We run the central stores of a national health service and tender for trucks to serve about forty depots. Night shifts are hard to staff, so we want a driverless sideloading forklift for pallets.

1. Carry 2,000 kg, centred 600 mm from the pallet's near face.
2. Pallets are 1,000 to 1,200 mm square. Their entries are 100 mm high, over 22 mm bottom boards. They need forks set between 620 and 740 mm over the outsides.
3. Take pallets from the floor and from racks with beams up to 4.0 m. Pallets may stand 40 mm off their place sideways.
4. Work in aisles 2.6 m wide, travelling lengthwise without turning. At aisle ends 3.5 m is clear for turning round. Parking bays allow 2.4 m along the aisle direction.
5. Doors and mezzanines give 2.85 m headroom. Under them the forks must still rise 1.3 m.
6. Move ten pallets an hour from floor to top beam, 60 m each way, for six hours per charge.
7. Use our 24 V, 100 A chargers. The truck meets them end-on in its aisle direction. The live contacts are centred 237 and 327 mm above the floor; the two infrared eyes are 428 mm up and 106 mm apart.
8. Weigh no more than 3,000 kg empty.
9. Run indoors on level concrete with dips of 20 mm under one wheel, keeping its grip.
10. Meet ISO 3691-4 with people about, and pass the 4 % stacking test of ISO 22915-3 at full load, height and reach. We witness this test.
11. Without power, one person must be able to lower the load from the side away from it.
12. We expect to call off 150 trucks a year.

The maker is an industrial-truck builder with cutting, forming, welding, machining and painting, and with suppliers of castings, forgings, mouldings, gears, hydraulics, electronics and drives.

The designer's answer:

**Fitting 2,000 kg into a 2.6 m aisle**

The aisle decides the layout. A counterbalanced truck keeps its load ahead of the wheels. After a 1.2 m pallet and some clearance, about 1.2 m of body is left. With the load 0.9 m ahead of the front axle and the truck's own centre 0.5 m behind it, 2,000 × 0.9 / 0.5 = 3,600 kg only just balances. That is already over the mass limit, so the load must travel between the axles.

I choose a U-shaped chassis: a tower at the back and two low decks, each with a wheel near its tip. The mast runs out between the decks and draws the load back over them. From rear bumper to fork tips this takes 2,067 mm, and 2,108 mm across.

I measure forwards from the door face at the back. The decks end at 1,850 and the fork face stands at 945. A 1,200 mm pallet on the floor is wider than the 1,096 mm between the decks, so the fork face must pass their ends. A reach of 1,000 mm puts it 95 mm beyond them.

A pantograph on a fixed mast could reach as far, but its load would hang 1,875 mm from the mast's centre instead of 875. The mast would carry 2,000 × 9.81 × 1.875 = 36.8 kNm instead of 17.2. I move the whole mast.

Deck height is a stack: wheel 210, gap 8, fork plate 15, steering gear 25, bearing 40, seated doubler 13, deck 8, together 319 mm. The pallet's underside hangs 122 mm below the fork tops, so the forks travel at just under 500 mm.

**Staying upright at full reach**

The load's centre is then 850 mm ahead of the deck wheels: 1,700 kg·m. I estimate the truck's restoring moment at 2,600 kg·m, which leaves the common centre 900 / 5,400 = 167 mm behind the wheels. Bending and play take it to about 115 mm, or 4.2 % of slope.

Weight at the back is therefore useful structure. The tower has 20 mm sides, and the rear wall is two 25 mm plates. Three further 25 mm plates add 180 kg; without them the margin drops to about 65 mm and the test fails. Forward tilt with the main lift raised would overturn the truck, so the safety controller bars it.

**Four metres of lift under low headroom**

A two-stage mast filling the headroom could have outer rails ending near 2,750 mm. With its upper roller starting at 770 and 60 mm in radius, the stroke is 1,920, doubled to 3,840 mm. That misses the top beam. Three stages give 2 × 750 mm of free lift plus 2 × 1,500 mm of main lift: 4,500 mm.

The rails are rolled steel channel, 150 × 38 with 15 mm walls. Two of them carry the payload's 17.2 kNm at about 87 MPa. The carriage rollers, 550 mm apart, see 15.6 kN each from the payload and 17.5 with the carriage; their static rating is 65.

The free-lift ram has a 65 mm bore and the two main rams 45 mm. Laden, they need 139 and 164 bar against a 200 bar relief, so free lift moves first without a sequence valve. Each leaf chain pulls at most 12.5 kN against 75. A 10 l/min pump raises the forks at about 100 mm/s.

Two 80 mm rams tilt the mast. Their rod sides give 163 kN on a 245 mm lever, 39.8 kNm, against 17.2 from the payload. Drawn in, the mast's crown stands 93 mm from the sensor head, and 5° of back tilt would move it 198 mm. Until the reach passes 150 mm, a lock valve stops back tilt at 1°.

The truck travels across the rails' weak axis, so each stage is tied at several heights. Even so I limit travel to 0.1 m/s with the main lift raised.

**Moving the mast and the forks**

The reach carriage runs on four rollers in channels along the decks. The front pair take about 37 kN each, against a static rating of 130. A reach ram behind the carriage has no place: only 15 mm lies between the carriage beam and the bulkhead. Instead a 1 kW braked servo turns a cross shaft with a pinion and rack on each side, which also keeps the carriage square. Roller loads total about 115 kN; at 2 % rolling resistance that needs 2.3 kN, and the drive gives 6.4.

Side shift works against about 60 kN of bearing load at the fork shaft and lower pads. At a friction of 0.15 it needs 9 kN, and the ram pulls 17.5. The forks, 70 kg each, spread empty under 9.8 kN rams.

**Wheels that all steer, on a floor that dips**

All four wheels turn ±110°, so the truck runs sideways, runs forwards or spins. Four rigid wheels would let a drive wheel hang over a dip. I put both drive wheels on a rocker beam with a central 50 mm pin. A 20 mm dip over their 1,490 mm spacing is 0.8°, and the stops allow 2°.

Beyond the rocker's webs a 35 mm plate alone carries each wheel. Laden with the mast in, 14.4 kN on a 170 mm arm gives about 45 MPa. A step taken at speed stresses it far more; that shock and the plate's fatigue are still to be calculated, and may call for ribs on top of the plate, as the steering leaves the webs no room to grow.

Each drive wheel has 135 Nm rated, so the pair push 1.8 kN; rolling at 2 % needs 1.1. Motors at 3,000 rpm through 30:1 would give 1.57 m/s; travel is limited to 1.5. Turning a laden deck wheel on the spot takes about 0.5 × 12.1 kN × 0.15 / 4 = 227 Nm with the mast in and 456 at full reach. The steering servos give 370 rated and 1,000 peak.

**Making 150 a year**

This volume suits laser-cut plate, press-brake bends and sawn sections, welded and painted. Castings would need patterns for shapes that plate already gives, and here plate thickness doubles as ballast. Welding moves things, so the deck steering seats are faced and bored afterwards in one set-up, which holds the 168 mm gear centres. The steering gears are hobbed C45. Their pinions' spline slots are 5.05 mm wide, which leaves 0.07 mm of side room; at 5.00 it would be 0.02, and ordinary scatter could use that up. The shoulder covers, door and console are 2 mm DC01 sheet. Forks, rams, chains, bearings, wheel drives and all electronics but one output board are bought.

Hoses and cables reach the mast through a hanging energy chain. Five lines then run over the mast in separate pulley grooves, kept taut by sprung clamps.

The chassis takes the rocker from below, then the deck wheels. Carriage and mast are built outside, joined, and rolled in from the front; the racks and end stops follow. Tower contents, door, roof and bumper come last. In service the battery draws out through the rear door, and the lift rams come forwards out of their open seats once keepers and end screws are off; the left one then leaves sideways, past the hose guard.

**Against the brief**

- Payload: not shown at full reach until the wheel loads under "Floor dips" are confirmed. With the load shifted sideways at full reach, a deck wheel carries about 2,550 kg. At full lift, a 20 mm dip under that wheel leans the truck by 1.4 % and adds about 145 kg. The 2,695 kg would overload a 2,600 kg wheel, so the deck wheels are rated for 3,000 kg up to 0.3 m/s, the limit with the mast out.
- Pallets: met for entry, with forks 45 mm thick and set from 620 to 820 mm. The forks are 1,000 mm long: at 1,220 they would stand out 220 mm behind a 1,000 mm pallet and could push the next pallet off its beams. A 1,200 mm pallet overhangs them by 200 mm, and must be tested so when laden.
- Rack and floor: met. Fork tops reach 4,555 mm, and the top beam needs 4,000 + 122; side shift is ±50 mm for 40.
- Aisle, bay and turning: met at 2,267 of 2,600 mm, with a 1,200 mm pallet aboard, and 2,108 of 2,400 mm. Such a pallet is 200 mm longer than the reach, so the truck closes up to the rack by that much for each; the aisle leaves 333 mm. Spinning sweeps a circle of about 2.8 m, of 3.5.
- Headroom: met. The truck is 2,500 mm high, and 2,550 over the backrest after 1,500 mm of free lift, under 2,850.
- Ten pallets an hour: driving 80 s, lifting and lowering about 84, reaching 33; 197 of 360 s. To be tested with real positioning times.
- Six hours: to be tested. 24 V × 300 Ah allows a mean of 1.2 kW; the duty's own mean has yet to be added up.
- Charger: met for position. Contacts and infrared windows sit at the given heights on the right end wall. The contacts stand 73 mm inside the bumper's edge, so the charger must reach over it. Whether the buyer's chargers do is still to be asked.
- Mass: missed. I estimate 3,400 kg. Removing ballast would lose the stability test. The 400 kg would have to come out of the mast, which would then bend more. I know no cheap cure, and before release ask the buyer whether his depots can take 3,400 kg.
- Floor dips: met for grip, as the rocker needs 0.8° of its 2°; not shown for the deck wheels when stacking at full load, height and reach. Near tipping each deck wheel carries 5,400 / 2 = 2,700 kg, side shift adds 2,000 × 50 / 1,424 = 70 and the dip 145, together 2,915 of its 3,000. That leaves 3 % on estimated masses, before the mast's sway: I must repeat the sum with weighed parts, and above 3,000 find a stronger wheel of this size. The dip also tips the truck forwards by 10 / 1,395 = 0.7 %, out of the estimated 4.2. A larger wheel has no room, as the steering servo stands only about 5 mm from the turning tyre.
- ISO 3691-4: to be tested. Two 275° safety scanners on opposite corners, a sensing edge and four stop buttons cut the drives. The aisle's 333 mm is less than the standard's 0.5 m of clearance on each side, so stopping distances and the rules for such zones must be settled with the buyer first.
- Stacking test: to be tested. An estimated 4.2 % against 4 % is thin. Before we invite the buyer, it needs recalculating from true weights and the mast's measured bend; a shortfall means more ballast at the back, for which room must be found, and more mass.
- Lowering by hand: met. A spring-return knob behind the rear door opens the lowering valve.
- 150 a year: met in method, not costed.

One more weak spot remains. The raised mast sways sideways, by an estimated 45 to 85 mm per kN at the load, so the creep limit needs proving; if it fails, the mast needs stiffer ties.

design.py (build123d, millimetres) builds the pieces and their assembly, and ends with product, the parts list, where each made piece names the folder of its shop programs. Its other words: bodies: what moves as one, the first standing still; joins: how the copies of a body hold; joints: a tree, each at 0 in the pose drawn; stops: copies that meet at the end of a range; loops: pins that close a linkage; couples: gears, screws, belts and cables; rolls: how it runs on the floor; springs: their two ends; cables: drawn only; order: each copy with the way it comes from, and how far; show: about six seconds of the product at work; along: threaded on before the wire is fixed; carries: the load of its use; yearly: how many are made in a year; spec: the ratings, loads, sizes and flows of such a product; drives: what moves each axis; tools: tool points with their payload. Part 1 of 7:

FILE: design.py
"""Autonomous sideloader for 2,000 kg: a U chassis on four steered wheels, with a reaching, tilting three-stage mast.
x runs across the door face, y along the forks from that face, z up from the floor."""
from contextlib import contextmanager
from functools import cache
from math import acos, cos, hypot, pi, radians, sin, sqrt, tan

from build123d import *


# ---- Screws (ISO metric coarse)
CLEAR = {3: 3.4, 4: 4.5, 5: 5.5, 6: 6.6, 8: 9, 10: 11, 12: 13.5, 16: 17.5}
PITCH = {3: 0.5, 4: 0.7, 5: 0.8, 6: 1, 8: 1.25, 10: 1.5, 12: 1.75, 16: 2, 20: 2.5}
SINK = 2.24  # ISO 10642 head, times the thread

# ---- Chassis
HALF, CORNER, BODY_D, SKIRT, WALL = 955, 145, 590, 92, 10  # half width, corner chamfer, depth, lower edge, wall
KEEL = 70  # lower edge of bulkhead and inner plates  #
WAIST = 646  # top of the wing walls at the sides
REAR_HALF, REAR_STEP, SILL = 518, 474.5, 495
REAR_PLY, FLOOR_T, FRONT_T = 25, 20, 20  # the tower's walls are thick: their weight holds the load at full reach  #
REAR_T, HOOK_ROOM = 2 * REAR_PLY, (380, 175)  # rear plate and doubler
WEIGHT_PLIES, WEIGHT_NOTCH = 3, 110  # counterweight plates on the doubler, notched for the rocker's hub  #
BULK_Y, BULK_T = 340, 25
TOWER_IN, TOWER_OUT, TOWER_TOP = 428, 448, 1315
ROOF_Z, ROOF_T, ROOF_END = 1294, 12, 346
ROOF_TOP = ROOF_Z + ROOF_T
WING_FRONT_Y = 570
PIVOT_Z, BOSS_D, ROCKER_PIN_D = 302, 122, 50
LASH_X, LASH_Z = 440, (96, 134)
DECK_IN, DECK_TOP, DECK_END, DECK_T, INNER_T, DECK_SIDE_END = 548, 319, 1850, 8, 15, 1730
DECK_UNDER, DECK_WALL = DECK_TOP - DECK_T, DECK_IN + INNER_T
DOUBLER_T, RING_SEAT = 15, (276, 2)  # the steering bearing's seat: its diameter, and how deep it is faced after welding  #
LID_X, LID_Y, LID_W = 705, (790, 1530), 280  # the long deck cover
LID_SCREWS = [(dx, y) for dx in (-128, 128) for y in (1034, 1303)] + [(0, LID_Y[0] + 12), (0, LID_Y[1] - 12)]
CAP_D, CAP_SCREW_R = 194, 86  # the round deck cover
PLATE_T = 2  # inspection plates: width, height, screw pitches
REAR_LID, CORNER_LID, DECK_LID = (172, 204, 136, 170), (152, 200, 119, 170), (262, 128, 221, 98)
REAR_LID_AT, CORNER_LID_Z, DECK_LID_AT = (683, 213), 334, (1009, 167)
CHARGE_Y, CHARGE_Z, CHARGE_T = 310, 282, 24
CHARGE_BLOCK, CHARGE_CHAMFER, CHARGE_SCREWS, CHARGE_SINK = (196, 190), 4, (153, 150), (16, 10)
CONTACT_PITCH, CONTACT_SCREW, CONTACT_POCKET = 90, 52, (136.8, 45.8, 8, 6)
CHARGE_PILOTS, PILOT_DEPTH = {11: [(-24, 12), (79, 12)], 5.5: [(-79, 12), (22, 12)]}, 12  # sockets of the charger's pilot pins
DOCK_EYES, DOCK_Z, DOCK_PLATE, DOCK_WINDOW, DOCK_SCREWS = (260, 366), 416, (42, 50), (26, 18, 5, 12), [(-11, -13), (11, -13)]
HATCH_Y, HATCH_Z, HINGE_Z, KNOB_Y = (440, 560), (327, 444), (347, 424), 545
SPARE_HOLES = [(489, 246), (514, 246)]
LUG, LUG_T = (40, 30), 10  # tapped weld lugs  #
BUMPER_HALF, BUMPER_REAR, BUMPER_END, BUMPER_R, EDGE = 1054, -122, 1725, 190, 25
BUMPER_T, BUMPER_JOINT = 20, 300
BUMPER_REAR_SCREWS = [(250, REAR_PLY / 2), (700, WALL + 15)]
BUMPER_SIDE_X = HALF - WALL - 15
BUMPER_SIDE_SCREWS = [(BUMPER_SIDE_X, y) for y in (260, 480, 700, 1150)] + [(HALF - DECK_T - 15, 1620)]
ARM_Y, ARM_Z, ARM_T, ARM_SCREWS = (1487, 1765), (110, 200), 10, [(y, z) for y in (1526, 1589) for z in (130, 180)]
ARM_CLIPS, SCANNER_STAND = (1642, 1723), 25  # threads for cable clips; the spacer of the left deck's scanner
POD_TOP, POD_NOSE, POD_T = 222, 60, 6  # corner blocks under the rear scanners
SCANNER_SCREWS, SCANNER_Z, VISOR_Z = 28, 182, 240

# ---- Covers, door, console, sensor column
SHEET, CLINCH_D = 2, 5.4
COVER_X, COVER_Y, COVER_FRONT = TOWER_OUT + 1, WALL + 0.5, 576
EDGE_TUBE_D, EDGE_TUBE_WALL, EDGE_TUBE_END = 20, 2, 803
SHOULDER = [(947, WAIST), (947, 705, 20), (764, 1019, 40), (610, 1025, 20), (513, 1299, 40), (COVER_X, 1299)]
SHOULDER_FRONT = [(COVER_FRONT, WAIST), (COVER_FRONT, 1038, 10), (312, 1302)]
VENT_D, VENT_PITCH, REAR_VENT = 9, 20, (646, 831)
SLOPE_VENT, SLOPE_STOP = (327, 218), (271, 67)  # y, and distance down the slope
COVER_SCREWS = [(TOWER_OUT + LUG[1] / 2, z) for z in (935, 1255)]
COVER_LUG = (COVER_FRONT - SHEET - LUG[1] / 2, 720)
DOOR_HALF, DOOR_Z, DOOR_DEEP = 424, (SILL, ROOF_Z - 2), 20
DOOR_PEGS, DOOR_PEG_HOLE, DOOR_MAGNET, DOOR_MAGNETS = [(-300, 12), (300, 12)], (10.5, 8), (20, 18), [(-200, 1275), (200, 1275)]
LATCH_X, LATCH_Z, HANDLE_Z = 366, 1210, 1198
ROOF_STOP, ROOF_SCREW_Y = (365, 115), (70, 300)
STOP_SEAT, STOP_SEAT_T, ANTENNA_AT = 44, 3, (230, 295)
CONSOLE_HALF, CONSOLE_Y, CONSOLE_KNEE, CONSOLE_CREST, CONSOLE_TOP = 288, (3, 252), 1329, 203, 1486
CONSOLE_SCREWS = [(x, y) for x in (-271, 271) for y in (50, 215)]
PANEL_HALF, PANEL_V, PANEL_SCREWS = 197, (15, 242), [(u, v) for u in (-182, 182) for v in (27, 230)]
SCREEN_AT, SCREEN, SCREEN_SCREWS = (-12, 128), (260, 165), (246, 110)
BUTTON_U, BUTTON_V = 150, (84, 134, 184)
BUTTON_HOLE, BUTTON_NOTCH = 22.3, (3.2, 24.1)  # IEC 60947-5-1 panel hole, in a wall of 1 to 6
SOCKET_AT, LIP_STRIP, LIP_STRIP_Z = (182, 1366), (524, 8), 1319
COLUMN, COLUMN_Y, COLUMN_FOOT_T, HEAD_Z = (60, 80, 4), 272, 12, (2379, 2434)
COLUMN_SCREWS = [(x, y) for x in (-58, 58) for y in (220, 322)]
COLUMN_LID, COLUMN_LID_Z = (60, 106), 1620
COLUMN_LID_SCREWS, DRAW_HOLE = [(0, -42), (0, 42)], 25  # the head's leads are drawn in through this hole  #
HEAD_HALF, HEAD_Y, HEAD_T, HEAD_FLOOR_T = 70, (8, 322), 3, 6
LIDAR_Y, SIDE_CAMERA_Y, CAMERA_Z, LAMP_Y, SOUNDER_Y = 46, 205, 2404, 34, 110
CAMERA_STAND, LIDAR_LEAD_Y, SOUNDER_LEAD_Y, GROMMET_D = 62, 135, 66, 9
HEAD_POSTS = [(x, y) for x in (-52, 52) for y in (80, 160)]

# ---- Wheels and steering  #
DRIVE_AT, DRIVE_WHEEL_D, DRIVE_WHEEL_W = (745, 300), 300, 100
LOAD_WHEEL_D, LOAD_WHEEL_W, AXLE_D = 210, 150, 40
DECK_WHEEL_AT = (712, 1695)  # its bearing keeps 13 from the inner plate and 11 from the tip, for their welds  #
RING_D, RING_H, RING_SCREW_R, HUB_SCREW_R = 272, 40, 125, 60
HUB_PILOT_D, HUB_PILOT_L = 90, 4  # the inner ring's spigot, and how far it reaches through the gear
STEER_MODULE, STEER_TEETH, PINION_TEETH, GEAR_T = 3, 88, 24, 25
SPLINES, PINION_BORE, SPLINE_D, SPLINE_W = 6, 21, 25, 5  # ISO 14 spline 6 x 21 x 25
STEER_CENTRES = STEER_MODULE * (STEER_TEETH + PINION_TEETH) / 2
ROCKER_Z, ROCKER_T, ROCKER_WEBS, HUB_D, HUB_BORE = 420, 35, (160, 268), 100, 56  # the webs' welds keep clear of the bush seats
ROCKER_WEB_T, ROCKER_NOSE, REAR_PILOT_D = 25, (575, 15), 60  # the nose: where a web ends, and its height there
MOTOR_SCREW_R, MOTOR_PILOT_D, MOTOR_TOP, SPUR_OFFSET = 90, 146, 735, 85
FORK_GAP, FORK_CHEEK_T, FORK_PLATE_T = LOAD_WHEEL_W / 2 + 2, 20, 15
SHELF_Z, MOTOR_SHELF_T, SHELF_T = 217, 12, 10
SERVO_AT, SERVO_PILOT_D, SERVO_SEAT = (DECK_WHEEL_AT[0], DECK_WHEEL_AT[1] - STEER_CENTRES), 80, (134, 84, 6, 3)  # the seat: sizes, corner, and depth as faced
FLAG_T, FLAG_PITCH = 6, 42  # keeper plates of all pins
CLAMP_HOLES = {"Rocker plate": [(-480, 215), (0, 190), (480, 215)], "Mast lug": [(530, 130), (640, 260)], "Reach cheek": [(490, 280), (780, 160)],
               "Tilt lug": [(525, 931), (572, 931)], "Carriage cheek": [(700, 330), (700, 570)], "Deck doubler": [(600, 1560), (850, 1560), (590, 1820)],
               "Motor shelf": [(600, 1500), (900, 1500)], "Steering gear": [(90, 0), (0, 90), (-90, 0), (0, -90)]}  # hold a plate while it is bored
BACKLASH, PRESS, JIG_PLAY = 0.25, 0.04, 0.3  # JIG_PLAY: round a fixed pin in lugs that are welded on singly

# ---- Reach  #
TRACK_D, TRACK_W, TRACK_T = 150, 60, 20
TRACK_ROLLER, TRACK_STUB = (60, 109.4, 39), (72, 40, 13)  # bore, diameter and width; collar, spigot and its length
RAIL_GAP, ROLLER_SHIM_T, ROLLER_SEAT = 3, 1, 4
BUFFER_X, BUFFER_L = 400, 15
REACH, TRACK_Z = 1000, 160
TRACK_TOP = TRACK_Z + TRACK_D / 2
REACH_ROLLERS = (425, DECK_END - BUFFER_L - TRACK_ROLLER[1] / 2 - REACH)
REACH_X, REACH_Y, REACH_LOW, BEAM = DECK_IN - TRACK_W - RAIL_GAP, (380, 820), 95, (100, 120, 10)
TILT_CLEAR, REACH_SWITCH_AT, CAM = 150, (530, 303), (20, 8)  # from this reach on, the mast clears the sensor head at full back tilt
RACK_MODULE, RACK_TEETH, RACK_W, RACK_H, RACK_BACKLASH = 4, 20, 30, 40, 0.4
RACK_Z = TRACK_TOP + 12  # above the track's weld
SHAFT_D, SHAFT_HALF, SHAFT_Y, SHAFT_KEY, SHAFT_HOLE = 25, DECK_IN - 2, 430, (8, 3.3), 40
RACK_PITCH, RACK_GAPS = pi * RACK_MODULE, range(-3, 83)  # gaps are counted from the one under the pinion
RACK_START, RACK_END = (RACK_GAPS[0] - 1) * RACK_PITCH, (RACK_GAPS[-1] + 1) * RACK_PITCH
RACK_SCREWS, RACK_SCREW_Z = [500 + 190 * k for k in range(6)], RACK_Z + 15
ROLLER_DROP = (TRACK_D - 2 * TRACK_T - TRACK_ROLLER[1]) / 2  # the mesh is right once the rollers rest on the lower flange
SHAFT_Z = RACK_Z + RACK_H - RACK_MODULE + RACK_MODULE * RACK_TEETH / 2 + ROLLER_DROP
KEY_SLOTS = [(-SHAFT_HALF + 2, -SHAFT_HALF + 30), (-10, 170), (SHAFT_HALF - 30, SHAFT_HALF - 2)]  # DIN 6885 A, 8 x 7
PLATE = 25  # the load-bearing plates of carriages and mast
BEARING_SCREWS, GEARBOX_SCREWS = 99 / 2, (124, 60)  # ISO 3228 two-bolt flange, size 205
REACH_MOTOR_Y = -10  # the motor's axis, from the shaft's

# ---- Mast
MAST_Y, OUTER_X = 670, 253
RAIL_D, RAIL_W, RAIL_T = 150, 38, 15
MAST_ROLLER, MAST_STUB = (45, 119.4, 22), (62, 25, 5)  # bore, diameter and width
MIDDLE_X = OUTER_X - RAIL_W - RAIL_GAP
INNER_X = MIDDLE_X - RAIL_W - RAIL_GAP
CARRIAGE_X = INNER_X - RAIL_W - RAIL_GAP
MAST_BACK, CROWN_FRONT = MAST_Y - RAIL_D / 2, MAST_Y + RAIL_D / 2 + 1
OUTER_Z, MIDDLE_Z, INNER_Z, MAST_TOP = (70, 2335), (85, 2413), (110, 2400), 2438
MIDDLE_ROLLERS, INNER_ROLLERS, CARRIAGE_ROLLERS = (150, 770), (175, 800), (190, 740)
MAIN_STROKE, FREE_STROKE, TILT = 1500, 750, (-3, 5)
TILT_Z, MAST_PIN_D, MAST_BUSH_D = 160, 40, 50
CHEEK_X = OUTER_X + PLATE + 3
PIVOT_LUG_X, EYE_BUSH_D, MAST_FLANGE_T, MAST_SHIM_T = CHEEK_X + 2 * PLATE, 28, 2, 0.8
TILT_X, TILT_LOW, TILT_HIGH, PIN_D, PIN_L = CHEEK_X + PLATE / 2, (462, 400), (545, 895), 25, 62
RAM_AT, RAM_FOOT, RAM_TOP, RAM_D = (292, 640), 320, 2305, 57
RAM_PORT, RAM_TURN = (48, 70), {1: -60, -1: 180}  # radius and height of a lift ram's port, and where it looks  #
KEEPER_T, KEEPER_SCREWS = 10, [(RAM_AT[0] + 39, RAM_AT[1] + v) for v in (-24, 2)]
WAIST_TIE_Z, TOP_TIE_Z, TOP_TIE_HALF, TIE_BACK, ANCHOR_T = 945, (2040, 2080), 275, 415, 25
ANCHOR_TOP = TOP_TIE_Z[1] + ANCHOR_T
OUTER_TIE_Z, OUTER_TIE_T, TIE_SHELF_DROP = (1686, 1786), 10, 8
OUTER_TIE_CORNER, OUTER_TIE_BOW = (480, 34), (434, 1000)  # y and radius of its corners, and of its bowed back
MIDDLE_TIES, MIDDLE_TIE_BAR, MIDDLE_TIE_Y, MIDDLE_TIE_R = (100, 410, 720, 1150, OUTER_TIE_Z[0]), (20, 100), 514, 40  # three lie between its rollers  #
TIE_ROOM = (MIDDLE_X + 4, MIDDLE_TIE_Y - 6, MIDDLE_TIE_R + 4)  # the corner that the outer mast leaves free for them
INNER_TIE_H, INNER_TIES, BRIDGE_HALF = 95, (205, 420, OUTER_TIE_Z[1], INNER_Z[1] - 5), 132
UP_STOP, UP_STOP_GAP, UP_STOP_SCREWS = (100, 70, 20), 20, [(-30, 0), (30, 0)]  # over the carriage's upper rollers at full free lift  #
BAND_HALF, BAND_FRONT, BAND_Z, HOOD_HALF, HOOD_Z, ARCH_Z = 338, 665, 2341, 265, 2110, 2276
CHAIN_PITCH, CHAIN_W, CHAIN_H = 19.05, 27, 18  # ISO 4347 LH1234
WRAP_LINKS = 9  # on half a sheave
SHEAVE_R = CHAIN_PITCH / (2 * sin(pi / (2 * WRAP_LINKS)))
FALL = SHEAVE_R * cos(pi / (2 * WRAP_LINKS))  # from a sheave's axis to each fall of its chain
SHEAVE_D, SHEAVE_W, SHEAVE_BEARING = 108, 36, (PIN_D, 47, 30)
SHEAVE_SEAT_D, SHEAVE_SHOULDER = SHEAVE_BEARING[1] - PRESS, -SHEAVE_BEARING[2] / 2
CHAIN_X, SHEAVE_Y, SHEAVE_Z = 160, 504, 2348.5  # the crown plate, 0.6 over the chain, keeps it on its sheave
FREE_X, FREE_Z, CROSSHEAD, CROSSHEAD_Z = 62, 1295.5, (86, 70), (1235, 1360)
SADDLE_Z, FREE_RAM_TOP, PULLEY_AT = 1040, 1180, (680, 1558)
GUARD_X, GUARD_Y, GUARD_TOP, GUARD_T = (-421, -326), (570, 645), 1550, 3
ENCODER_X, LIMIT_Y = -240, 560
BAR_X, BAR_T, BAR_HOLES = (-298, 250), 3, [(231, sum(TOP_TIE_Z) / 2 + v) for v in (-12, 12)]  # the bar that carries the main lift's encoder
SLACK_X, SLACK_SCREWS = CHAIN_X - 35, [(0, -19), (0, 19)]
SLACK, SLACK_FLAG, SLACK_GAP = 12, (38, 6), 2.5  # how far a slack chain's anchor drops; its flag's width and thickness; from the flag to its switch
SLACK_Z, GUIDE_PIN, GUIDE_PIN_X = SLACK + SLACK_FLAG[1] / 2, (6, 40), 24  # the switch's axis over the plate; the pin that keeps an anchor from turning
NECK_D, SEAT_D, SEAT_COLLAR = 25, 31, (42, 6)  # a spring seat's hole, shoulder and collar  #
ANCHOR_SPRING = (3.5, 39, 3, 58, 32)  # wire, outside, coils, free and fitted length: 296 N taut, 160 N slack  #

# ---- Lines over the mast  #
LINES, GROOVE_PLAY, DIVIDER, CLAMP_GAP = (12, 10, 10, 7, 6), 0.5, 2, 1.5  # free-lift hose, pressure, return, CAN, Ethernet
GROOVES, CLAMP_SEATS = ([(sum(LINES[:k]) - sum(LINES[k + 1:]) + (2 * k + 1 - len(LINES)) * gap) / 2 for k in range(len(LINES))] for gap in (GROOVE_PLAY + DIVIDER, CLAMP_GAP))
PULLEY_D, PULLEY_W, PULLEY_R, PULLEY_PIN_D, PULLEY_RECESS = 132, 60, 58, 20, (30, 9)  # PULLEY_R: to the middle of every line
TOP_PULLEY_X, TOP_PULLEY_Z, HANGER_T, STUB_COLLAR = -240, 2365, 20, (32, 5)
CLAMP_T, CLAMP_W, CLAMP_L, CLAMP_GRIP, CLAMP_SCREWS = 12, 20, 74, 0.4, [(-31, 0), (31, 0)]
SLIDE_L, TENSION, TENSION_RODS, TENSION_ROD_D = 100, 15, (-41, 41), 10  # a tensioner gives TENSION each way
TENSION_SPRING = (2, 18, 12, 90, 62)  # two pull the lines with 185 N; 85 and 285 N at the ends
OUTER_SLIDE_AT, INNER_SLIDE_Y, RAIL_CLAMP_AT, FOOT_CLAMP_AT, WEB_CLAMP_Z = (761, 1430), 612, (787, 165), (-60, 702), 715

# ---- Fork carriage
FORK_L, FORK_W, FORK_T, FORK_FACE, FORK_TOP, FORK_SPAN = 1000, 122, 45, 945, 55, 620  # no longer than the shortest pallet
FORK_X, FORK_BACK = (FORK_SPAN - FORK_W) / 2, FORK_FACE - FORK_T
HANG_D, SHIFT_BUSH_D, HANG_AT, SHIFT_HALF, END_T = 60, 70, (860, 690), 415, 20
HANG_PLAY, FORK_EYE_R = 0.15, 40  # HANG_PLAY: ground off the shaft
BAR_Y, BAR_Z = (FORK_BACK - 40.3, FORK_BACK - 0.3), (120, 200)
SHIFT, SPREAD, SHIFT_RAM_AT, SPREAD_RAM_Z = 50, 100, (795, 400), {1: 560, -1: 490}
SHIFT_PIN_D, SHIFT_EYE, SHIFT_LUG_T, SHIFT_LUG_GAP, SHIFT_PIN_OUT = 20, (52, 19, 25), 12, 26, 30  # the eye: outside, width, width of its ball  #
WEB_Y, YOKE_Z = 760, 250
LOAD_SENSOR_SCREWS = [(-14, 0), (14, 0)]
REST_HALF, REST_Y, REST_Z, REST_BAR, REST_RAIL_Z = 485, 915, (450, 1050), (40, 10), 790
REST_POSTS, REST_SCREWS = (-375, -225, -75, 75, 225, 375), (470, 765)

# ---- Electrics  #
BOARD, BOARD_SCREWS, BOARD_AT = (160, 100, 1.6), (150, 90), (-320, 990)
CHASSIS_PANEL_X, CHASSIS_PANEL_Z, PANEL_Y, PANEL_T = (-415, 200), (885, 1280), 322, 6
PANEL_POSTS = [(x, z) for x in (-403, 158) for z in (897, 1268)]
UNITS = {"Computer": (200, 120, 60, 6, 2), "Safety controller": (110, 110, 90, 6, 4), "Ethernet switch": (66, 110, 80, 3, 4), "Converter": (80, 110, 60, 3, 2),
         "Pump driver": (150, 120, 70, 6, 1), "Contactor": (50, 80, 75, 2, 3), "Fuse holder": (60, 100, 40, 3, 4), "Branch fuses": (72, 130, 40, 3, 5), "Traction driver": (150, 170, 70, 4, 2),
         "Servo driver": (80, 130, 45, 2, 2), "Mast valves": (76, 180, 40, 3, 6), "Carriage valves": (150, 90, 32, 3, 1),
         "Control relay": (40, 56, 45, 2, 2)}  # width, length, height, columns and rows of sockets
PANEL_UNITS = [("Computer", -285, 1190), ("Safety controller", -110, 1190), ("Ethernet switch", 0, 1190), ("Converter", 95, 1190), ("Control relay", 172, 1170),
               ("Pump driver", -135, 990), ("Contactor", -10, 990), ("Contactor", 55, 990), ("Fuse holder", 120, 990)]
WING_UNITS = [("Traction driver", 440, 790), ("Branch fuses", 250, 790), ("Servo driver", 120, 790)]
DECK_DRIVER_AT, REACH_DRIVER_X = (750, 1020), -170
FAN_AT, FAN_SCREWS, SOCKET_H = (190, 1150), 105, 6
BOARD_OUTPUTS, BOARD_INPUTS = [(17 * (k - 3.5), -36) for k in range(8)], [(-50, 36), (-20, 36)]
BATTERY_X, BATTERY_SCREWS, PACK_X, PACK_SCREWS, FOOT_Y = (-415, 150), (-360, 95), 300, (205, 395), 37
SIDE_DUCT, DECK_DUCT, LOOP_DUCT, LEAD_Z = (120, 945), (890, 250), (343, 1230), sum(ARM_Z) / 2
DUCT, DECK_DUCT_D, LINER_T = (130, 80, 12), 60, 3
LOOP_X, LOOP_Y, LOOP_Z, LOOP_LOW = 380, (405, 612), (1150, 1120), 400  # the energy chain: its end on the tower, its end on the mast, its lowest point
LOOP_D, LOOP_BORE, LOOP_FLANGE, LOOP_END_L, LOOP_SCREWS = 65, 50, (78, 6), 36, [(-31, -31), (31, 31)]
MAST_VALVES_Z, GUARD_DUCT_Z = 1100, 1255

# ---- Materials and finishes
S235, S355, DC01, C45, CRMO = "mild steel S235", "structural steel S355", "steel DC01", "steel C45", "alloy steel 42CrMo4"
TEAL, GREY, BLACK, STEEL = "#14cbcb paint", "#5f6062 paint", "#1a1a1c paint", "steel"

X, Y, Z = Vector(1, 0, 0), Vector(0, 1, 0), Vector(0, 0, 1)
ADD, CUT = Mode.ADD, Mode.SUBTRACT
SIDES = (1, -1)
PIECES = {}


def title(function):
    return function.__name__.removeprefix("make_").replace("_", " ").capitalize()


def made(material, finish, **more):
    """Lists a piece that the shop makes."""
    def listed(function):
        PIECES[title(function)] = {"folder": function.__name__.removeprefix("make_"), "material": material, "finish": finish, **more}
        return cache(function)
    return listed


def bought(name, grams, finish, material="steel", **more):
    """Lists a piece that is bought."""
    def listed(function):
        PIECES[title(function)] = {"bought": name, "grams": grams, "finish": finish, "material": material, **more}
        return cache(function)
    return listed


def threads(size, spots, way, depth, male=False, pitch=None):
    """The threads of a bought piece: from each spot, along way."""
    return [{"male": male, "d": size, "pitch": pitch or PITCH[size], "from": list(Vector(p)), "to": list(Vector(p) + way * depth)} for p in spots]


# ================================================================ Sketch and feature helpers

def front(y):
    """Sketch plane (x, z); a negative extrusion runs toward the forks."""
    return Plane.XZ.offset(-y)


def side(x):
    """Sketch plane (y, z)."""
    return Plane.YZ.offset(x)


def level(z):
    """Sketch plane (x, y)."""
    return Plane.XY.offset(z)


def grid(du, dv, u=0, v=0):
    return [(u + a * du / 2, v + b * dv / 2) for a in (-1, 1) for b in (-1, 1)]


def ring(radius, count, start=0, u=0, v=0):
    turns = [radians(start + 360 * k / count) for k in range(count)]
    return [(u + radius * cos(t), v + radius * sin(t)) for t in turns]


def both(*corners):
    """Corners of a right half, followed by their mirror images."""
    return [*corners, *((-c[0], *c[1:]) for c in reversed(corners))]


def path(corners, closed=False):
    """Lines through corners (u, v), with a tangent arc at each corner (u, v, radius)."""
    points, spans, edges = [Vector(c[0], c[1]) for c in corners], [], []
    for k, (corner, p) in enumerate(zip(corners, points)):
        if len(corner) < 3 or not corner[2]:
            spans.append((p,))
            continue
        a, b, r = (points[k - 1] - p).normalized(), (points[(k + 1) % len(points)] - p).normalized(), corner[2]
        half = acos(a.dot(b)) / 2
        spans.append((p + a * (r / tan(half)), p + (a + b).normalized() * (r / sin(half) - r), p + b * (r / tan(half))))
    for span, following in zip(spans, spans[1:] + [spans[0] if closed else None]):
        if len(span) == 3:
            edges.append(Edge.make_three_point_arc(*span))
        if following and (following[0] - span[-1]).length > 1e-6:
            edges.append(Edge.make_line(span[-1], following[0]))
    return Wire(edges)


def beside(corners, gap):
    """The same open line of corners, moved to its left by gap."""
    ways = [Vector(b[0] - a[0], b[1] - a[1]).normalized() for a, b in zip(corners, corners[1:])]
    out = []
    for corner, a, b in zip(corners, ways[:1] + ways, ways + ways[-1:]):
        shift = Z.cross(a + b) * (gap / (1 + a.dot(b)))
        out.append((corner[0] + shift.X, corner[1] + shift.Y, *(r - gap * (1 if a.cross(b).Z > 0 else -1) for r in corner[2:])))
    return out


def outline(*corners, mode=ADD):
    add(Face(path(corners, closed=True)), mode=mode)


def rect(u0, u1, v0, v1, r=0, mode=ADD):
    outline((u0, v0, r), (u1, v0, r), (u1, v1, r), (u0, v1, r), mode=mode)


def oblong(width, height, r=0, at=(0, 0), mode=ADD):
    rect(at[0] - width / 2, at[0] + width / 2, at[1] - height / 2, at[1] + height / 2, r, mode)


def strip(thickness, *corners):
    """The section of a bent sheet: corners run along one face, the metal lies to their left."""
    outline(*corners, *reversed(beside(corners, thickness)))


def holes(d, *spots, mode=CUT):
    with Locations(*spots):
        Circle(d / 2, mode=mode)


def button_holes(*spots, mode=CUT):
    """Panel holes, each with the notch that keeps its button from turning."""
    holes(BUTTON_HOLE, *spots, mode=mode)
    for u, v in spots:
        rect(u - BUTTON_NOTCH[0] / 2, u + BUTTON_NOTCH[0] / 2, v, v + BUTTON_NOTCH[1] - BUTTON_HOLE / 2, mode=mode)


def block(x0, x1, y0, y1, z0, z1, r=0, mode=ADD):
    """A box between two corners, its upright edges rounded by r."""
    (x0, x1), (y0, y1), (z0, z1) = sorted((x0, x1)), sorted((y0, y1)), sorted((z0, z1))
    add(prism(level(z0), [(x0, y0, r), (x1, y0, r), (x1, y1, r), (x0, y1, r)], z1 - z0), mode=mode)


def prism(plane, corners, length):
    return Solid.extrude(plane * Face(path(corners, closed=True)), plane.z_dir * length)


def rod(d, spots, way, length, mode=ADD):
    add([Solid.make_cylinder(d / 2, length, Plane(Vector(p), z_dir=way)) for p in spots], mode=mode)


def drill(d, spots, way, depth):
    rod(d, spots, way, depth, CUT)


def tap(size, spots, way, depth):
    """Blind threads, each with its core hole three pitches deeper."""
    drill(size, spots, way, depth)
    drill(size - PITCH[size], spots, way, depth + 3 * PITCH[size])


def countersink(size, spots, way, depth):
    """Clearance holes for ISO 10642 screws."""
    drill(CLEAR[size], spots, way, depth)
    mouth = SINK * size / 2
    add([Solid.make_cone(mouth, size / 2, mouth - size / 2, Plane(Vector(p), z_dir=way)) for p in spots], mode=CUT)


def skin(plane, corners, length, keep, thickness):
    """A bent sheet to the left of corners, trimmed to the solid keep, with edges square to its face."""
    face = Shell.extrude(plane * path(corners), plane.z_dir * length)
    add(Solid.thicken(Shell([f for whole in face.faces() for f in (whole & keep or Compound()).faces()]), thickness))


def tray(width, height, deep, thickness):
    """A pan with four flanges, its floor on z = 0."""
    r = 2 * thickness
    for plane, across, along in ((Plane.XZ, width, height), (Plane.YZ, height, width)):
        section = [(-across / 2, deep), (-across / 2, 0, r), (across / 2, 0, r), (across / 2, deep)]
        add(prism(plane.offset(r - along / 2), section + beside(section, thickness)[::-1], along - 2 * r))


def turned(*corners):
    """A piece of revolution about z through corners (radius, z)."""
    with BuildPart() as piece:
        with BuildSketch(Plane.XZ):
            outline(*corners)
        revolve(axis=Axis.Z)
    return piece.part


def sleeve(bore, d, length, lead=0.5):
    """A ring on z = 0 with lead-in chamfers."""
    a, b = bore / 2, d / 2
    return turned((a + lead, 0), (b - lead, 0), (b, lead), (b, length - lead), (b - lead, length), (a + lead, length), (a, length - lead), (a, lead))


def teeth(module, count, backlash=BACKLASH):
    """An involute gear of 20 degrees, one tooth on +u."""
    pitch_r = module * count / 2
    base, root, tip = pitch_r * cos(radians(20)), pitch_r - 1.25 * module, pitch_r + module
    involute = lambda r: tan(acos(min(base / r, 1))) - acos(min(base / r, 1))
    half = lambda r: (pi * module / 2 - backlash) / (2 * pitch_r) + involute(pitch_r) - involute(r)
    at = lambda r, turn: Vector(r * cos(turn), r * sin(turn))
    low, edges = max(base, root), []
    radii = [low + (tip - low) * f for f in (0, 0.1, 0.3, 0.6, 1)]
    for k in range(count):
        mid, step = 2 * pi * k / count, 2 * pi / count
        for way in (-1, 1):
            edges.append(Edge.make_spline([at(r, mid + way * half(r)) for r in radii]))
            if low > root:
                turn = mid + way * half(low)
                edges += path([tuple(at(low, turn))[:2], (*tuple(at(root, turn))[:2], module / 2), tuple(at(root, mid + way * step / 2))[:2]]).edges()
        edges.append(Edge.make_three_point_arc(at(tip, mid - half(tip)), at(tip, mid), at(tip, mid + half(tip))))
        if low == root:
            edges.append(Edge.make_three_point_arc(at(root, mid + half(low)), at(root, mid + step / 2), at(root, mid + step - half(low))))
    add(Face(Wire(edges)))


def facing(origin, normal, across):
    return Plane(Vector(origin), x_dir=Vector(across), z_dir=Vector(normal))


def at_spot(face, u=0, v=0, height=0):
    return facing(face.from_local_coords((u, v, height)), face.z_dir, face.x_dir)


# Faces that carry fittings; s is 1 on the right and -1 on the left.
def corner_face(s, out=0):
    normal = Vector(s, -1, 0).normalized()
    return facing(Vector(s * (HALF - CORNER / 2), CORNER / 2, 0) + normal * out, normal, Z.cross(normal))


def slope_face(s):
    top, low = Vector(s * SHOULDER[2][0], 0, SHOULDER[2][1]), Vector(s * SHOULDER[1][0], 0, SHOULDER[1][1])
    return facing(top, (low - top).cross(Y) * s, low - top)


def shoulder_stop(s):
    return facing(slope_face(s).origin + slope_face(s).x_dir * SLOPE_STOP[1] + Y * SLOPE_STOP[0], slope_face(s).z_dir, Y.cross(slope_face(s).z_dir))


def outer_side(s):
    return facing((s * HALF, 0, 0), X * s, Y * s)


def arm_face(s):
    normal = Vector(s, 1, 0).normalized()
    return facing(Vector(s * (HALF + ARM_T), ARM_Y[1], 0) + Vector(-s, 1, 0).normalized() * 62, normal, Z.cross(normal))


POD_OUT = (CORNER - POD_NOSE) / sqrt(2)
CONSOLE_FACE = facing((0, CONSOLE_Y[0], CONSOLE_KNEE), X.cross(Vector(0, CONSOLE_CREST - CONSOLE_Y[0], CONSOLE_TOP - CONSOLE_KNEE)), X)


def on(plane, spots, height=0):
    return [plane.from_local_coords((u, v, height)) for u, v in spots]


def ears(unit, u=0, v=0):
    """Where the two screws of an electric unit go."""
    return [(u, v + way * (UNITS[unit][1] / 2 + 8)) for way in (-1, 1)]


# ================================================================ Chassis

def lash_hole(s):
    low, high = LASH_Z[0] + 8, LASH_Z[1] + 8
    return [(s * LASH_X + u, z, 9) for u, z in ((-47, low), (47, low), (34, high), (-34, high))]


@made(S355, TEAL)
def make_rear_plate():
    with BuildPart() as piece:
        with BuildSketch(front(0)):
            outline(*both((REAR_HALF, SKIRT), (REAR_HALF, REAR_STEP, 12), (TOWER_OUT, REAR_STEP), (TOWER_OUT, SILL)))
            holes(BOSS_D + 0.4, (0, PIVOT_Z))
            for s in SIDES:  # eyes for lashing hooks, raised to leave a bridge under them  #
                outline(*lash_hole(s), mode=CUT)
        extrude(amount=-REAR_PLY)
        drill(DOOR_PEG_HOLE[0], on(level(SILL), DOOR_PEGS), -Z, DOOR_PEG_HOLE[1])
        tap(8, on(level(SKIRT), both(BUMPER_REAR_SCREWS[0])), Z, 14)
    return piece.part


@made(S235, TEAL)
def make_rear_doubler():
    with BuildPart() as piece:
        with BuildSketch(front(REAR_PLY)):
            outline(*both((HOOK_ROOM[0], SKIRT), (*HOOK_ROOM, 20), (TOWER_OUT, HOOK_ROOM[1]), (TOWER_OUT, SILL)))
            holes(BOSS_D + 0.4, (0, PIVOT_Z))
        extrude(amount=-REAR_PLY)
        tap(10, [(x, FOOT_Y, SILL) for x in BATTERY_SCREWS + PACK_SCREWS], -Z, 18)
    return piece.part


@made(S235, TEAL)
def make_counterweight():
    with BuildPart() as piece:
        with BuildSketch(front(REAR_T)):
            outline(*both((WEIGHT_NOTCH / 2, PIVOT_Z + WEIGHT_NOTCH / 2, 50), (WEIGHT_NOTCH / 2, SKIRT), (HOOK_ROOM[0], SKIRT), (*HOOK_ROOM, 20), (TOWER_OUT, HOOK_ROOM[1]), (TOWER_OUT, SILL - FLOOR_T)))
        extrude(amount=-REAR_PLY)
    return piece.part


@made("rubber", "black rubber")
def make_eye_flap():
    """Hangs behind a lashing eye and keeps dirt out; the hook pushes it aside."""
    with BuildPart() as piece:
        with BuildSketch(front(REAR_PLY)):
            rect(-54, 54, LASH_Z[0] + 2, HOOK_ROOM[1] - 8, 10)
        extrude(amount=-3)
    return piece.part


def pivot_boss(length):
    r, bore = BOSS_D / 2, (ROCKER_PIN_D + JIG_PLAY) / 2
    return turned((bore + 1, 0), (r - 1, 0), (r, 1), (r, length - 6), (r - 6, length), (bore + 1, length), (bore, length - 1), (bore, 1))


@made(S355, TEAL)
def make_rear_boss():
    return pivot_boss(REAR_T)


@made(S355, TEAL)
def make_pivot_boss():
    with BuildPart() as piece:
        add(pivot_boss(BULK_T))
        tap(8, [(FLAG_PITCH, 0, 0)], Z, 16)
    return piece.part


@made(S355, TEAL)
def make_bulkhead():
    with BuildPart() as piece:
        with BuildSketch(front(BULK_Y)):
            rect(-DECK_WALL, DECK_WALL, KEEL, WAIST)
            holes(BOSS_D + 0.4, (0, PIVOT_Z))
            holes(8, *[(s * BUFFER_X, TRACK_Z) for s in SIDES])
        extrude(amount=-BULK_T)
    return piece.part


@made(S355, TEAL)
def make_tower_floor():
    with BuildPart() as piece:
        with BuildSketch(level(SILL - FLOOR_T)):
            rect(-TOWER_OUT, TOWER_OUT, REAR_T, BULK_Y)
        extrude(amount=FLOOR_T)
    return piece.part


@made(S355, TEAL)
def make_tower_side():
    with BuildPart() as piece:
        with BuildSketch(side(TOWER_IN)):
            outline((0, SILL), (BULK_Y, SILL), (BULK_Y, WAIST), (COVER_FRONT, WAIST), (COVER_FRONT, 1046, 20), (BULK_Y - 2, TOWER_TOP - 10, 30), (BULK_Y - 22, TOWER_TOP, 20), (0, TOWER_TOP, 8))
            holes(112, FAN_AT)
            oblong(*DUCT, SIDE_DUCT, CUT)
            holes(4, *grid(FAN_SCREWS, FAN_SCREWS, *FAN_AT)[::3])
            holes(5, *[spot for unit in WING_UNITS for spot in ears(*unit)])
            holes(CLEAR[8], COVER_LUG)
        extrude(amount=TOWER_OUT - TOWER_IN)
    return piece.part


@made(S235, TEAL)
def make_tower_front():
    with BuildPart() as piece:
        with BuildSketch(front(BULK_Y)):
            rect(-TOWER_IN, TOWER_IN, WAIST, ROOF_Z)
            holes(6, *PANEL_POSTS)
            oblong(*DUCT, LOOP_DUCT, CUT)
        extrude(amount=-FRONT_T)
    return piece.part


def loop_seat(y):
    """Opening and threads for an end of the energy chain."""
    holes(LOOP_BORE, (LOOP_X, y))
    holes(6, *[(LOOP_X + u, y + v) for u, v in LOOP_SCREWS])


@made(S235, TEAL)
def make_loop_shelf():
    with BuildPart() as piece:
        with BuildSketch(level(LOOP_Z[0])):
            half, back = LOOP_FLANGE[0] / 2 + 2, BULK_Y + FRONT_T
            outline((LOOP_X - half, back), (LOOP_X + half, back), (LOOP_X + half, LOOP_Y[0] + half, 8), (LOOP_X - half, LOOP_Y[0] + half, 8))
            loop_seat(LOOP_Y[0])
        extrude(amount=SHELF_T)
    return piece.part


@made(S355, TEAL)
def make_inner_plate():
    with BuildPart() as piece:
        with BuildSketch(side(DECK_IN)):
            y = BULK_Y + BULK_T
            outline((y, KEEL), (DECK_END, KEEL), (DECK_END, DECK_UNDER), (BODY_D, DECK_UNDER), (BODY_D, WAIST), (y, WAIST))
            holes(8, *[(y, RACK_SCREW_Z) for y in RACK_SCREWS])
        extrude(amount=INNER_T)
    return piece.part


@made(S355, TEAL)
def make_wing_front():
    with BuildPart() as piece:
        with BuildSketch(front(WING_FRONT_Y)):
            rect(DECK_WALL, HALF - WALL, SKIRT, WAIST)
            holes(DECK_DUCT_D, DECK_DUCT)
        extrude(amount=WING_FRONT_Y - BODY_D)
    return piece.part


@made(S235, TEAL)
def make_wing_shelf():
    with BuildPart() as piece:
        block(TOWER_IN, DECK_IN, BULK_Y + BULK_T, BODY_D, WAIST - 10, WAIST)
    return piece.part


def wing_wall(charging):
    """The lower wall round a drive wheel: rear face, corner and side in one plate."""
    with BuildPart() as piece:
        bend = HALF - CORNER
        height = [(REAR_HALF + 0.2, SKIRT), (HALF + 5, SKIRT), (HALF + 5, WAIST), (HALF - 7, WAIST), (bend + 7, 672), (bend - 10, 672), (TOWER_OUT, 734), (TOWER_OUT, REAR_STEP + 0.2), (REAR_HALF + 0.2, REAR_STEP + 0.2, 12.2)]
        skin(level(0), [(TOWER_IN, 0), (bend, 0, 22), (HALF, CORNER, 22), (HALF, BODY_D)], 800, prism(front(-10), height, -700), WALL)
        for plane, lid, at in ((front(0), REAR_LID, REAR_LID_AT), (corner_face(1), CORNER_LID, (0, CORNER_LID_Z))):
            with BuildSketch(plane):
                oblong(lid[2] - 30, lid[3] - 26, 12, at)
                holes(6, *grid(lid[2], lid[3], *at), mode=ADD)
            extrude(amount=-WALL, mode=CUT)
        drill(14, on(corner_face(1), [(0, LEAD_Z)]), -corner_face(1).z_dir, WALL)
        if charging:
            with BuildSketch(side(HALF)):
                oblong(60, 130, 12, (CHARGE_Y, CHARGE_Z))
                oblong(64, 76, 10, (sum(HATCH_Y) / 2, sum(HATCH_Z) / 2))
                holes(8, *grid(*CHARGE_SCREWS, CHARGE_Y, CHARGE_Z), mode=ADD)
                holes(6, (KNOB_Y, sum(HATCH_Z) / 2), *SPARE_HOLES, mode=ADD)
                holes(4, *[(HATCH_Y[0] - 10, z) for z in HINGE_Z], mode=ADD)
                holes(CLEAR[4], *[(y + u, DOCK_Z + v) for y in DOCK_EYES for u, v in DOCK_SCREWS], mode=ADD)
                holes(14, *[(HATCH_Y[0] + 10, z) for z in HINGE_Z], mode=ADD)  # room for the hinges' nuts
                for y in DOCK_EYES:
                    oblong(*DOCK_WINDOW[:3], (y, DOCK_Z + DOCK_WINDOW[3]))
            extrude(amount=-WALL, mode=CUT)
    return piece.part


@made(S235, TEAL)
def make_right_wing_wall():
    return wing_wall(charging=True)


@made(S235, TEAL)
def make_left_wing_wall():
    return mirror(wing_wall(charging=False), Plane.YZ)


@made(S235, TEAL)
def make_right_deck():
    with BuildPart() as piece:
        with BuildSketch(front(BODY_D)):
            strip(DECK_T, (HALF, SKIRT), (HALF, DECK_TOP, 18), (DECK_IN, DECK_TOP))
        extrude(amount=BODY_D - DECK_END)
        with BuildSketch(level(SKIRT)):
            outline((HALF, DECK_SIDE_END), (HALF - 18, DECK_SIDE_END), (HALF - 118, DECK_END), (HALF, DECK_END))
            rect(LID_X - LID_W / 2 - 1, LID_X + LID_W / 2 + 1, LID_Y[0] - 1, LID_Y[1] + 1, 131)
            holes(CAP_D + 2, DECK_WHEEL_AT, mode=ADD)
        extrude(amount=DECK_TOP, mode=CUT)
        with BuildSketch(side(HALF)):
            oblong(DECK_LID[2] - 30, DECK_LID[3] - 26, 12, DECK_LID_AT)
            holes(6, *grid(*DECK_LID[2:], *DECK_LID_AT), *ARM_SCREWS, mode=ADD)
            outline((1676, 215, 8), (1706, 215, 8), (1706, 282, 8), (1686, 282, 8))  # lashing slot
        extrude(amount=-DECK_T, mode=CUT)
        countersink(10, on(level(DECK_TOP), ring(RING_SCREW_R, 8, 0, *DECK_WHEEL_AT)), -Z, DECK_T)
    return piece.part


@made(S235, TEAL)
def make_left_deck():
    return mirror(make_right_deck(), Plane.YZ)


@made(S235, TEAL)
def make_deck_tip():
    with BuildPart() as piece:
        with BuildSketch(level(SKIRT)):
            strip(DECK_T, (HALF - 18, DECK_SIDE_END), (HALF - 118, DECK_END, 18), (DECK_WALL, DECK_END))
        extrude(amount=DECK_UNDER - SKIRT)
        inward = Vector(DECK_SIDE_END - DECK_END, -100).normalized()
        for z in (LEAD_Z, SKIRT + DECK_UNDER - LEAD_Z):  # one for each side's lead
            drill(18, [Vector(HALF - 18, DECK_SIDE_END, z) + Z.cross(-inward) * 67], inward, DECK_T)
    return piece.part


DOUBLER_Z = DECK_UNDER - DOUBLER_T

def doubler_plate(bore):
    """The deck doubler before its seat is faced."""
    with BuildPart() as piece:
        with BuildSketch(level(DOUBLER_Z)):
            outline((DECK_WALL, LID_Y[0] - 30), (890, LID_Y[0] - 30, 20), (890, 1768), (826, DECK_END - DECK_T), (DECK_WALL, DECK_END - DECK_T))
            rect(LID_X - LID_W / 2 + 26, LID_X + LID_W / 2 - 26, LID_Y[0] + 26, LID_Y[1] - 26, 105, CUT)
            holes(bore, DECK_WHEEL_AT)
            holes(CLEAR[6], *CLAMP_HOLES["Deck doubler"])
            holes(CLEAR[10], *ring(RING_SCREW_R, 8, 0, *DECK_WHEEL_AT))
            holes(6, *ring(CAP_SCREW_R, 3, 90, *DECK_WHEEL_AT), *[(LID_X + dx, y) for dx, y in LID_SCREWS])
        extrude(amount=DOUBLER_T)
    return piece.part


@made(S355, TEAL)
def make_deck_doubler():
    """Stiffens the deck over its wheel, holds the tip in its place and carries both covers."""
    with BuildPart() as piece:
        add(doubler_plate(MOTOR_PILOT_D))
        drill(RING_SEAT[0], [(*DECK_WHEEL_AT, DOUBLER_Z)], Z, RING_SEAT[1])
    return piece.part


@made(S355, TEAL)
def make_left_deck_doubler():
    return mirror(make_deck_doubler(), Plane.YZ)


@made(S235, TEAL)
def make_deck_floor():
    with BuildPart() as piece:
        with BuildSketch(level(SKIRT)):
            rect(DECK_WALL, HALF - DECK_T, BODY_D, 1230)
            holes(8, *BUMPER_SIDE_SCREWS[2:4])
            holes(5, *ears("Servo driver", *DECK_DRIVER_AT))
        extrude(amount=10)
    return piece.part


def shelf_plate(bore):
    """The motor shelf before its seat is faced; the steering bearing goes in past its edge."""
    with BuildPart() as piece:
        with BuildSketch(level(SHELF_Z)):
            rect(DECK_WALL, HALF - DECK_T, SERVO_AT[1] - 70, SERVO_AT[1] + 54)
            holes(bore, SERVO_AT)
            holes(RING_D + 10, DECK_WHEEL_AT)
            holes(8, *grid(108, 56, *SERVO_AT))
            holes(CLEAR[6], *CLAMP_HOLES["Motor shelf"])
        extrude(amount=MOTOR_SHELF_T)
    return piece.part


@made(S235, TEAL)
def make_motor_shelf():
    """Its seat is faced and bored in the welded chassis, in one set-up with the doubler's: the centres are 168 +-0.05 apart."""
    with BuildPart() as piece:
        add(shelf_plate(SERVO_PILOT_D))
        with BuildSketch(level(SHELF_Z)):
            oblong(*SERVO_SEAT[:3], SERVO_AT)
        extrude(amount=SERVO_SEAT[3], mode=CUT)
    return piece.part


@made(S235, TEAL)
def make_left_motor_shelf():
    return mirror(make_motor_shelf(), Plane.YZ)


@made(S235, TEAL)
def make_weld_lug():
    with BuildPart() as piece:
        with BuildSketch():
            oblong(*LUG)
            holes(8, (0, 0))
        extrude(amount=LUG_T)
    return piece.part


def channel(depth, width, wall, length):
    """Rolled channel along z: its back on y = 0, open toward +y."""
    with BuildPart() as piece:
        with BuildSketch():
            rect(-depth / 2, depth / 2, 0, width)
            rect(wall - depth / 2, depth / 2 - wall, wall, width, mode=CUT)
        extrude(amount=length)
    return piece.part


TRACK_L, TRACK_MID = DECK_END - BULK_Y - BULK_T, (TRACK_W + TRACK_T) / 2 + 1
STOP_T, STOP_SCREWS = 20, grid(TRACK_D - TRACK_T, 30, 0, TRACK_W / 2)
CAM_L = REACH - TILT_CLEAR + 30


@made(S355, GREY)
def make_track():
    """Welded to the inner plate along both outer corners."""
    with BuildPart() as piece:
        add(channel(TRACK_D, TRACK_W, TRACK_T, TRACK_L))
        tap(10, on(level(TRACK_L), STOP_SCREWS), -Z, 20)
    return piece.part


@made(S355, GREY)
def make_track_stop():
    """Closes a track's end, and carries the buffer that the front roller meets."""
    with BuildPart() as piece:
        with BuildSketch():
            rect(-TRACK_D / 2, TRACK_D / 2, 0, TRACK_W, 4)
            holes(CLEAR[10], *STOP_SCREWS)
            holes(8, (0, TRACK_MID))
        extrude(amount=STOP_T)
    return piece.part


@made(S235, GREY)
def make_reach_cam():
    """Lies under the reach switch wherever the mast may tilt right back."""
    with BuildPart() as piece:
        block(-CAM[0] / 2, CAM[0] / 2, 0, CAM_L, 0, CAM[1])
    return piece.part


@bought("rubber buffer 40 x 15 with M8 stud", 45, "black rubber", "rubber", threads=threads(8, [(0, 0, 0)], -Z, 18, True))
def make_buffer():
    return turned((0, -18), (4, -18), (4, 0), (20, 0), (20, BUFFER_L, 3), (0, BUFFER_L))


def lid(size):
    with BuildPart() as piece:
        with BuildSketch():
            oblong(size[0], size[1], 14)
            holes(CLEAR[6], *grid(*size[2:]))
        extrude(amount=PLATE_T)
    return piece.part


@made(DC01, TEAL)
def make_rear_lid():
    return lid(REAR_LID)


@made(DC01, TEAL)
def make_corner_lid():
    return lid(CORNER_LID)


@made(DC01, TEAL)
def make_deck_lid():
    return lid(DECK_LID)


@made(S235, TEAL)
def make_long_cover():
    with BuildPart() as piece:
        block(-LID_W / 2, LID_W / 2, *LID_Y, 0, DECK_T, 130)
        countersink(6, on(level(DECK_T), LID_SCREWS), -Z, DECK_T)
    return piece.part


@made(S235, TEAL)
def make_round_cover():
    with BuildPart() as piece:
        rod(CAP_D, [(0, 0, 0)], Z, DECK_T)
        countersink(6, on(level(DECK_T), ring(CAP_SCREW_R, 3, 90)), -Z, DECK_T)
    return piece.part


# ---- Bumper

BUMPER_LINE = [(BUMPER_HALF, BUMPER_REAR, BUMPER_R), (BUMPER_HALF, BUMPER_END, 45), (HALF + 5, BUMPER_END)]


@made(S235, "#3c3d40 paint")
def make_rear_bumper():
    with BuildPart() as piece:
        with BuildSketch(level(SKIRT - BUMPER_T)):
            outline(*both((BUMPER_HALF - EDGE, BUMPER_REAR + EDGE, BUMPER_R - EDGE), (BUMPER_HALF - EDGE, BUMPER_JOINT), (BUMPER_SIDE_X - 14, BUMPER_JOINT), (BUMPER_SIDE_X - 14, 160, 30), (812, 56, 30)))
            holes(CLEAR[8], *both(*BUMPER_REAR_SCREWS, BUMPER_SIDE_SCREWS[0]))
            holes(6.6, *[spot for s in SIDES for spot in pod_screws(s)])
        extrude(amount=BUMPER_T)
    return piece.part


@made(S235, "#3c3d40 paint")
def make_side_bumper():
    with BuildPart() as piece:
        with BuildSketch(level(SKIRT - BUMPER_T)):
            x0, x1, y1 = BUMPER_SIDE_X - 14, BUMPER_HALF - EDGE, BUMPER_END - EDGE
            outline((x0, BUMPER_JOINT + 1), (x1, BUMPER_JOINT + 1), (x1, y1, 20), (x0, y1))
            holes(CLEAR[8], *BUMPER_SIDE_SCREWS[1:])
        extrude(amount=BUMPER_T)
    return piece.part


@bought("safety sensing edge 25 x 25 with 8k2 end resistor, on a self-adhesive rail, made to length", 2600, "#3a3a3c rubber", "rubber")
def make_sensing_edge():
    with BuildPart() as piece:
        line = both(*BUMPER_LINE[::-1])[::-1]
        with BuildSketch(level(SKIRT - EDGE)):
            strip(EDGE, *line)
        extrude(amount=EDGE)
        rim = level(SKIRT - EDGE / 2) * path(line)
        fillet([e for e in piece.edges() if abs(rim.distance_to(e @ 0.5) - EDGE / 2) < 0.01 and abs((e @ 0.5).Z - SKIRT + EDGE / 2) > 12], 11)
    return piece.part


# ---- Low scanners

def pod_screws(s):
    return [tuple(p)[:2] for p in on(corner_face(s, POD_OUT / 2), [(-28, 0), (28, 0)])]


POD = [(-CORNER / sqrt(2) + 9, -6), (-POD_NOSE / sqrt(2), -POD_OUT, 12), (POD_NOSE / sqrt(2), -POD_OUT, 12), (CORNER / sqrt(2) - 9, -6)]  # the chamfer face is y = 0


@made(S235, GREY)
def make_pod_wall():
    with BuildPart() as piece:
        with BuildSketch(level(SKIRT)):
            strip(POD_T, *POD)
        extrude(amount=POD_TOP - 4 - SKIRT)
        drill(6, [(s * SCANNER_SCREWS, -POD_OUT, SCANNER_Z) for s in SIDES], Y, POD_T)
        drill(14, [(0, -POD_OUT, LEAD_Z)], Y, POD_T)
    return piece.part


@made(S235, GREY)
def make_pod_lid():
    with BuildPart() as piece:
        with BuildSketch(level(POD_TOP - 4)):
            outline(*POD, (POD[3][0], -0.5), (POD[0][0], -0.5))
        extrude(amount=4)
    return piece.part


@made(S235, GREY)
def make_pod_floor():
    with BuildPart() as piece:
        with BuildSketch(level(SKIRT)):
            outline(*beside(POD, POD_T))
            holes(6, (-28, -POD_OUT / 2), (28, -POD_OUT / 2))
        extrude(amount=8)
    return piece.part


@made(S235, TEAL)
def make_scanner_arm():
    with BuildPart() as piece:
        x, face = HALF + ARM_T, arm_face(1)
        with BuildSketch(level(ARM_Z[0])):
            strip(ARM_T, (x, ARM_Y[0]), (x, ARM_Y[1], 22), (x - 76, ARM_Y[1] + 76))
        extrude(amount=ARM_Z[1] - ARM_Z[0])
        drill(CLEAR[6], on(side(x), ARM_SCREWS), -X, ARM_T)
        drill(6, on(face, grid(2 * SCANNER_SCREWS, 2 * SCANNER_Z - sum(ARM_Z), 0, sum(ARM_Z) / 2)), -face.z_dir, ARM_T)
        drill(14, on(face, [(0, LEAD_Z)]), -face.z_dir, ARM_T)
        drill(5, [(x, y, LEAD_Z) for y in ARM_CLIPS], -X, ARM_T)
    return piece.part


@made(S235, GREY)
def make_scanner_spacer():
    """Sets the left deck's scanner so far out that it looks along the side and across both deck tips."""
    with BuildPart() as piece:
        with BuildSketch():
            rect(-40, 40, *ARM_Z, 6)
            holes(CLEAR[6], *[(s * SCANNER_SCREWS, SCANNER_Z) for s in SIDES])
            holes(14, (0, LEAD_Z))
        extrude(amount=SCANNER_STAND)
    return piece.part


@made(S235, GREY)
def make_visor():
    """Back plate and roof of a low scanner: y is up, z points away from the truck."""
    with BuildPart() as piece:
        with BuildSketch(side(-40)):
            strip(3, (SKIRT + 4, 0), (VISOR_Z, 0, 6), (VISOR_Z, 82))
        extrude(amount=80)
        fillet(piece.edges().filter_by(Axis.Y).group_by(Axis.Z)[-1], 30)
        drill(CLEAR[6], [(s * SCANNER_SCREWS, SCANNER_Z, 0) for s in SIDES], Z, 3)
        drill(14, [(0, LEAD_Z, 0)], Z, 3)
    return piece.part


def scanner_foot():
    block(-38, 38, SKIRT + 8, SCANNER_Z + 10, 3, 7)
    drill(CLEAR[6], [(s * SCANNER_SCREWS, SCANNER_Z, 0) for s in SIDES], Z, 8)


LOW_LIDAR = "3D obstacle lidar 24 V 7 W, Ethernet, on a wall foot"
SAFETY_LIDAR = "safety laser scanner 24 V 4 W, 275 degrees, switched fields, with two OSSD outputs"


@bought(LOW_LIDAR, 520, "#77787a paint", "aluminium")
def make_low_lidar():
    with BuildPart() as piece:
        add(prism(front(SKIRT + 8), [(-36, 7), (36, 7), (36, 86, 5), (-36, 86, 5)], -60))
        rod(62, [(0, SKIRT + 68, 48)], Y, 8)
        block(-20, 20, 128, 154, 86, 92)
        rod(7, [(-37.5, SKIRT + 20, z) for z in (32, 62)], X, 75)  # the housing's screw heads
        scanner_foot()
    return piece.part


@bought(LOW_LIDAR, 40, "#202226 plastic", "glass")
def make_low_lidar_dome():
    return turned((0, 0), (22, 0), (22, 28, 21), (0, 28))


@bought(SAFETY_LIDAR, 650, "#55565a paint", "aluminium")
def make_safety_scanner():
    with BuildPart() as piece:
        add(Pos(0, SKIRT + 4, 50) * Rot(-90, 0, 0) * turned((0, 0), (42, 0), (42, 24, 3), (36, 24), (36, 30), (28, 30), (32, 64, 4), (20, 64), (20, 86, 19), (0, 86)))
        block(-30, 30, SKIRT + 8, SKIRT + 60, 7, 26)
        scanner_foot()
    return piece.part


# ---- Charging

@made("acetal (POM)", "#6c6d70 plastic")
def make_charge_block():
    with BuildPart() as piece:
        with BuildSketch():
            oblong(*CHARGE_BLOCK)
        extrude(amount=CHARGE_T)
        chamfer(piece.edges().group_by(Axis.Z)[-1], CHARGE_CHAMFER)
        for v in (-CONTACT_PITCH / 2, CONTACT_PITCH / 2):
            with BuildSketch(level(CHARGE_T)):
                oblong(*CONTACT_POCKET[:3], (0, v))
            extrude(amount=-CONTACT_POCKET[3], mode=CUT)
            drill(6, [(s * CONTACT_SCREW, v, CHARGE_T) for s in SIDES], -Z, CHARGE_T)
            drill(CLEAR[10], [(0, v, CHARGE_T)], -Z, CHARGE_T)
        drill(CLEAR[8], on(level(CHARGE_T), grid(*CHARGE_SCREWS)), -Z, CHARGE_T)
        drill(CHARGE_SINK[0], on(level(CHARGE_T), grid(*CHARGE_SCREWS)), -Z, CHARGE_SINK[1])
        for d, spots in CHARGE_PILOTS.items():
            drill(d, on(level(CHARGE_T), spots), -Z, PILOT_DEPTH)
    return piece.part


@made("brass C260", "brass")
def make_charge_contact():
    with BuildPart() as piece:
        block(-68, 68, -22.5, 22.5, 0, 8, 8)
        countersink(6, [(s * CONTACT_SCREW, 0, 8) for s in SIDES], -Z, 8)
        drill(10, [(0, 0, 8)], -Z, 8)
    return piece.part


@bought("infrared docking link 24 V", 30, "#3a2020 plastic", "ABS", threads=threads(4, on(level(0), DOCK_SCREWS), -Z, 10))
def make_dock_sensor():
    with BuildPart() as piece:
        block(-16, 16, -22, 24, -16, 0, 3)
        block(-12, 12, 4, 20, 0, WALL - 2, 4.5)
        drill(4, on(level(0), DOCK_SCREWS), -Z, 10)
    return piece.part
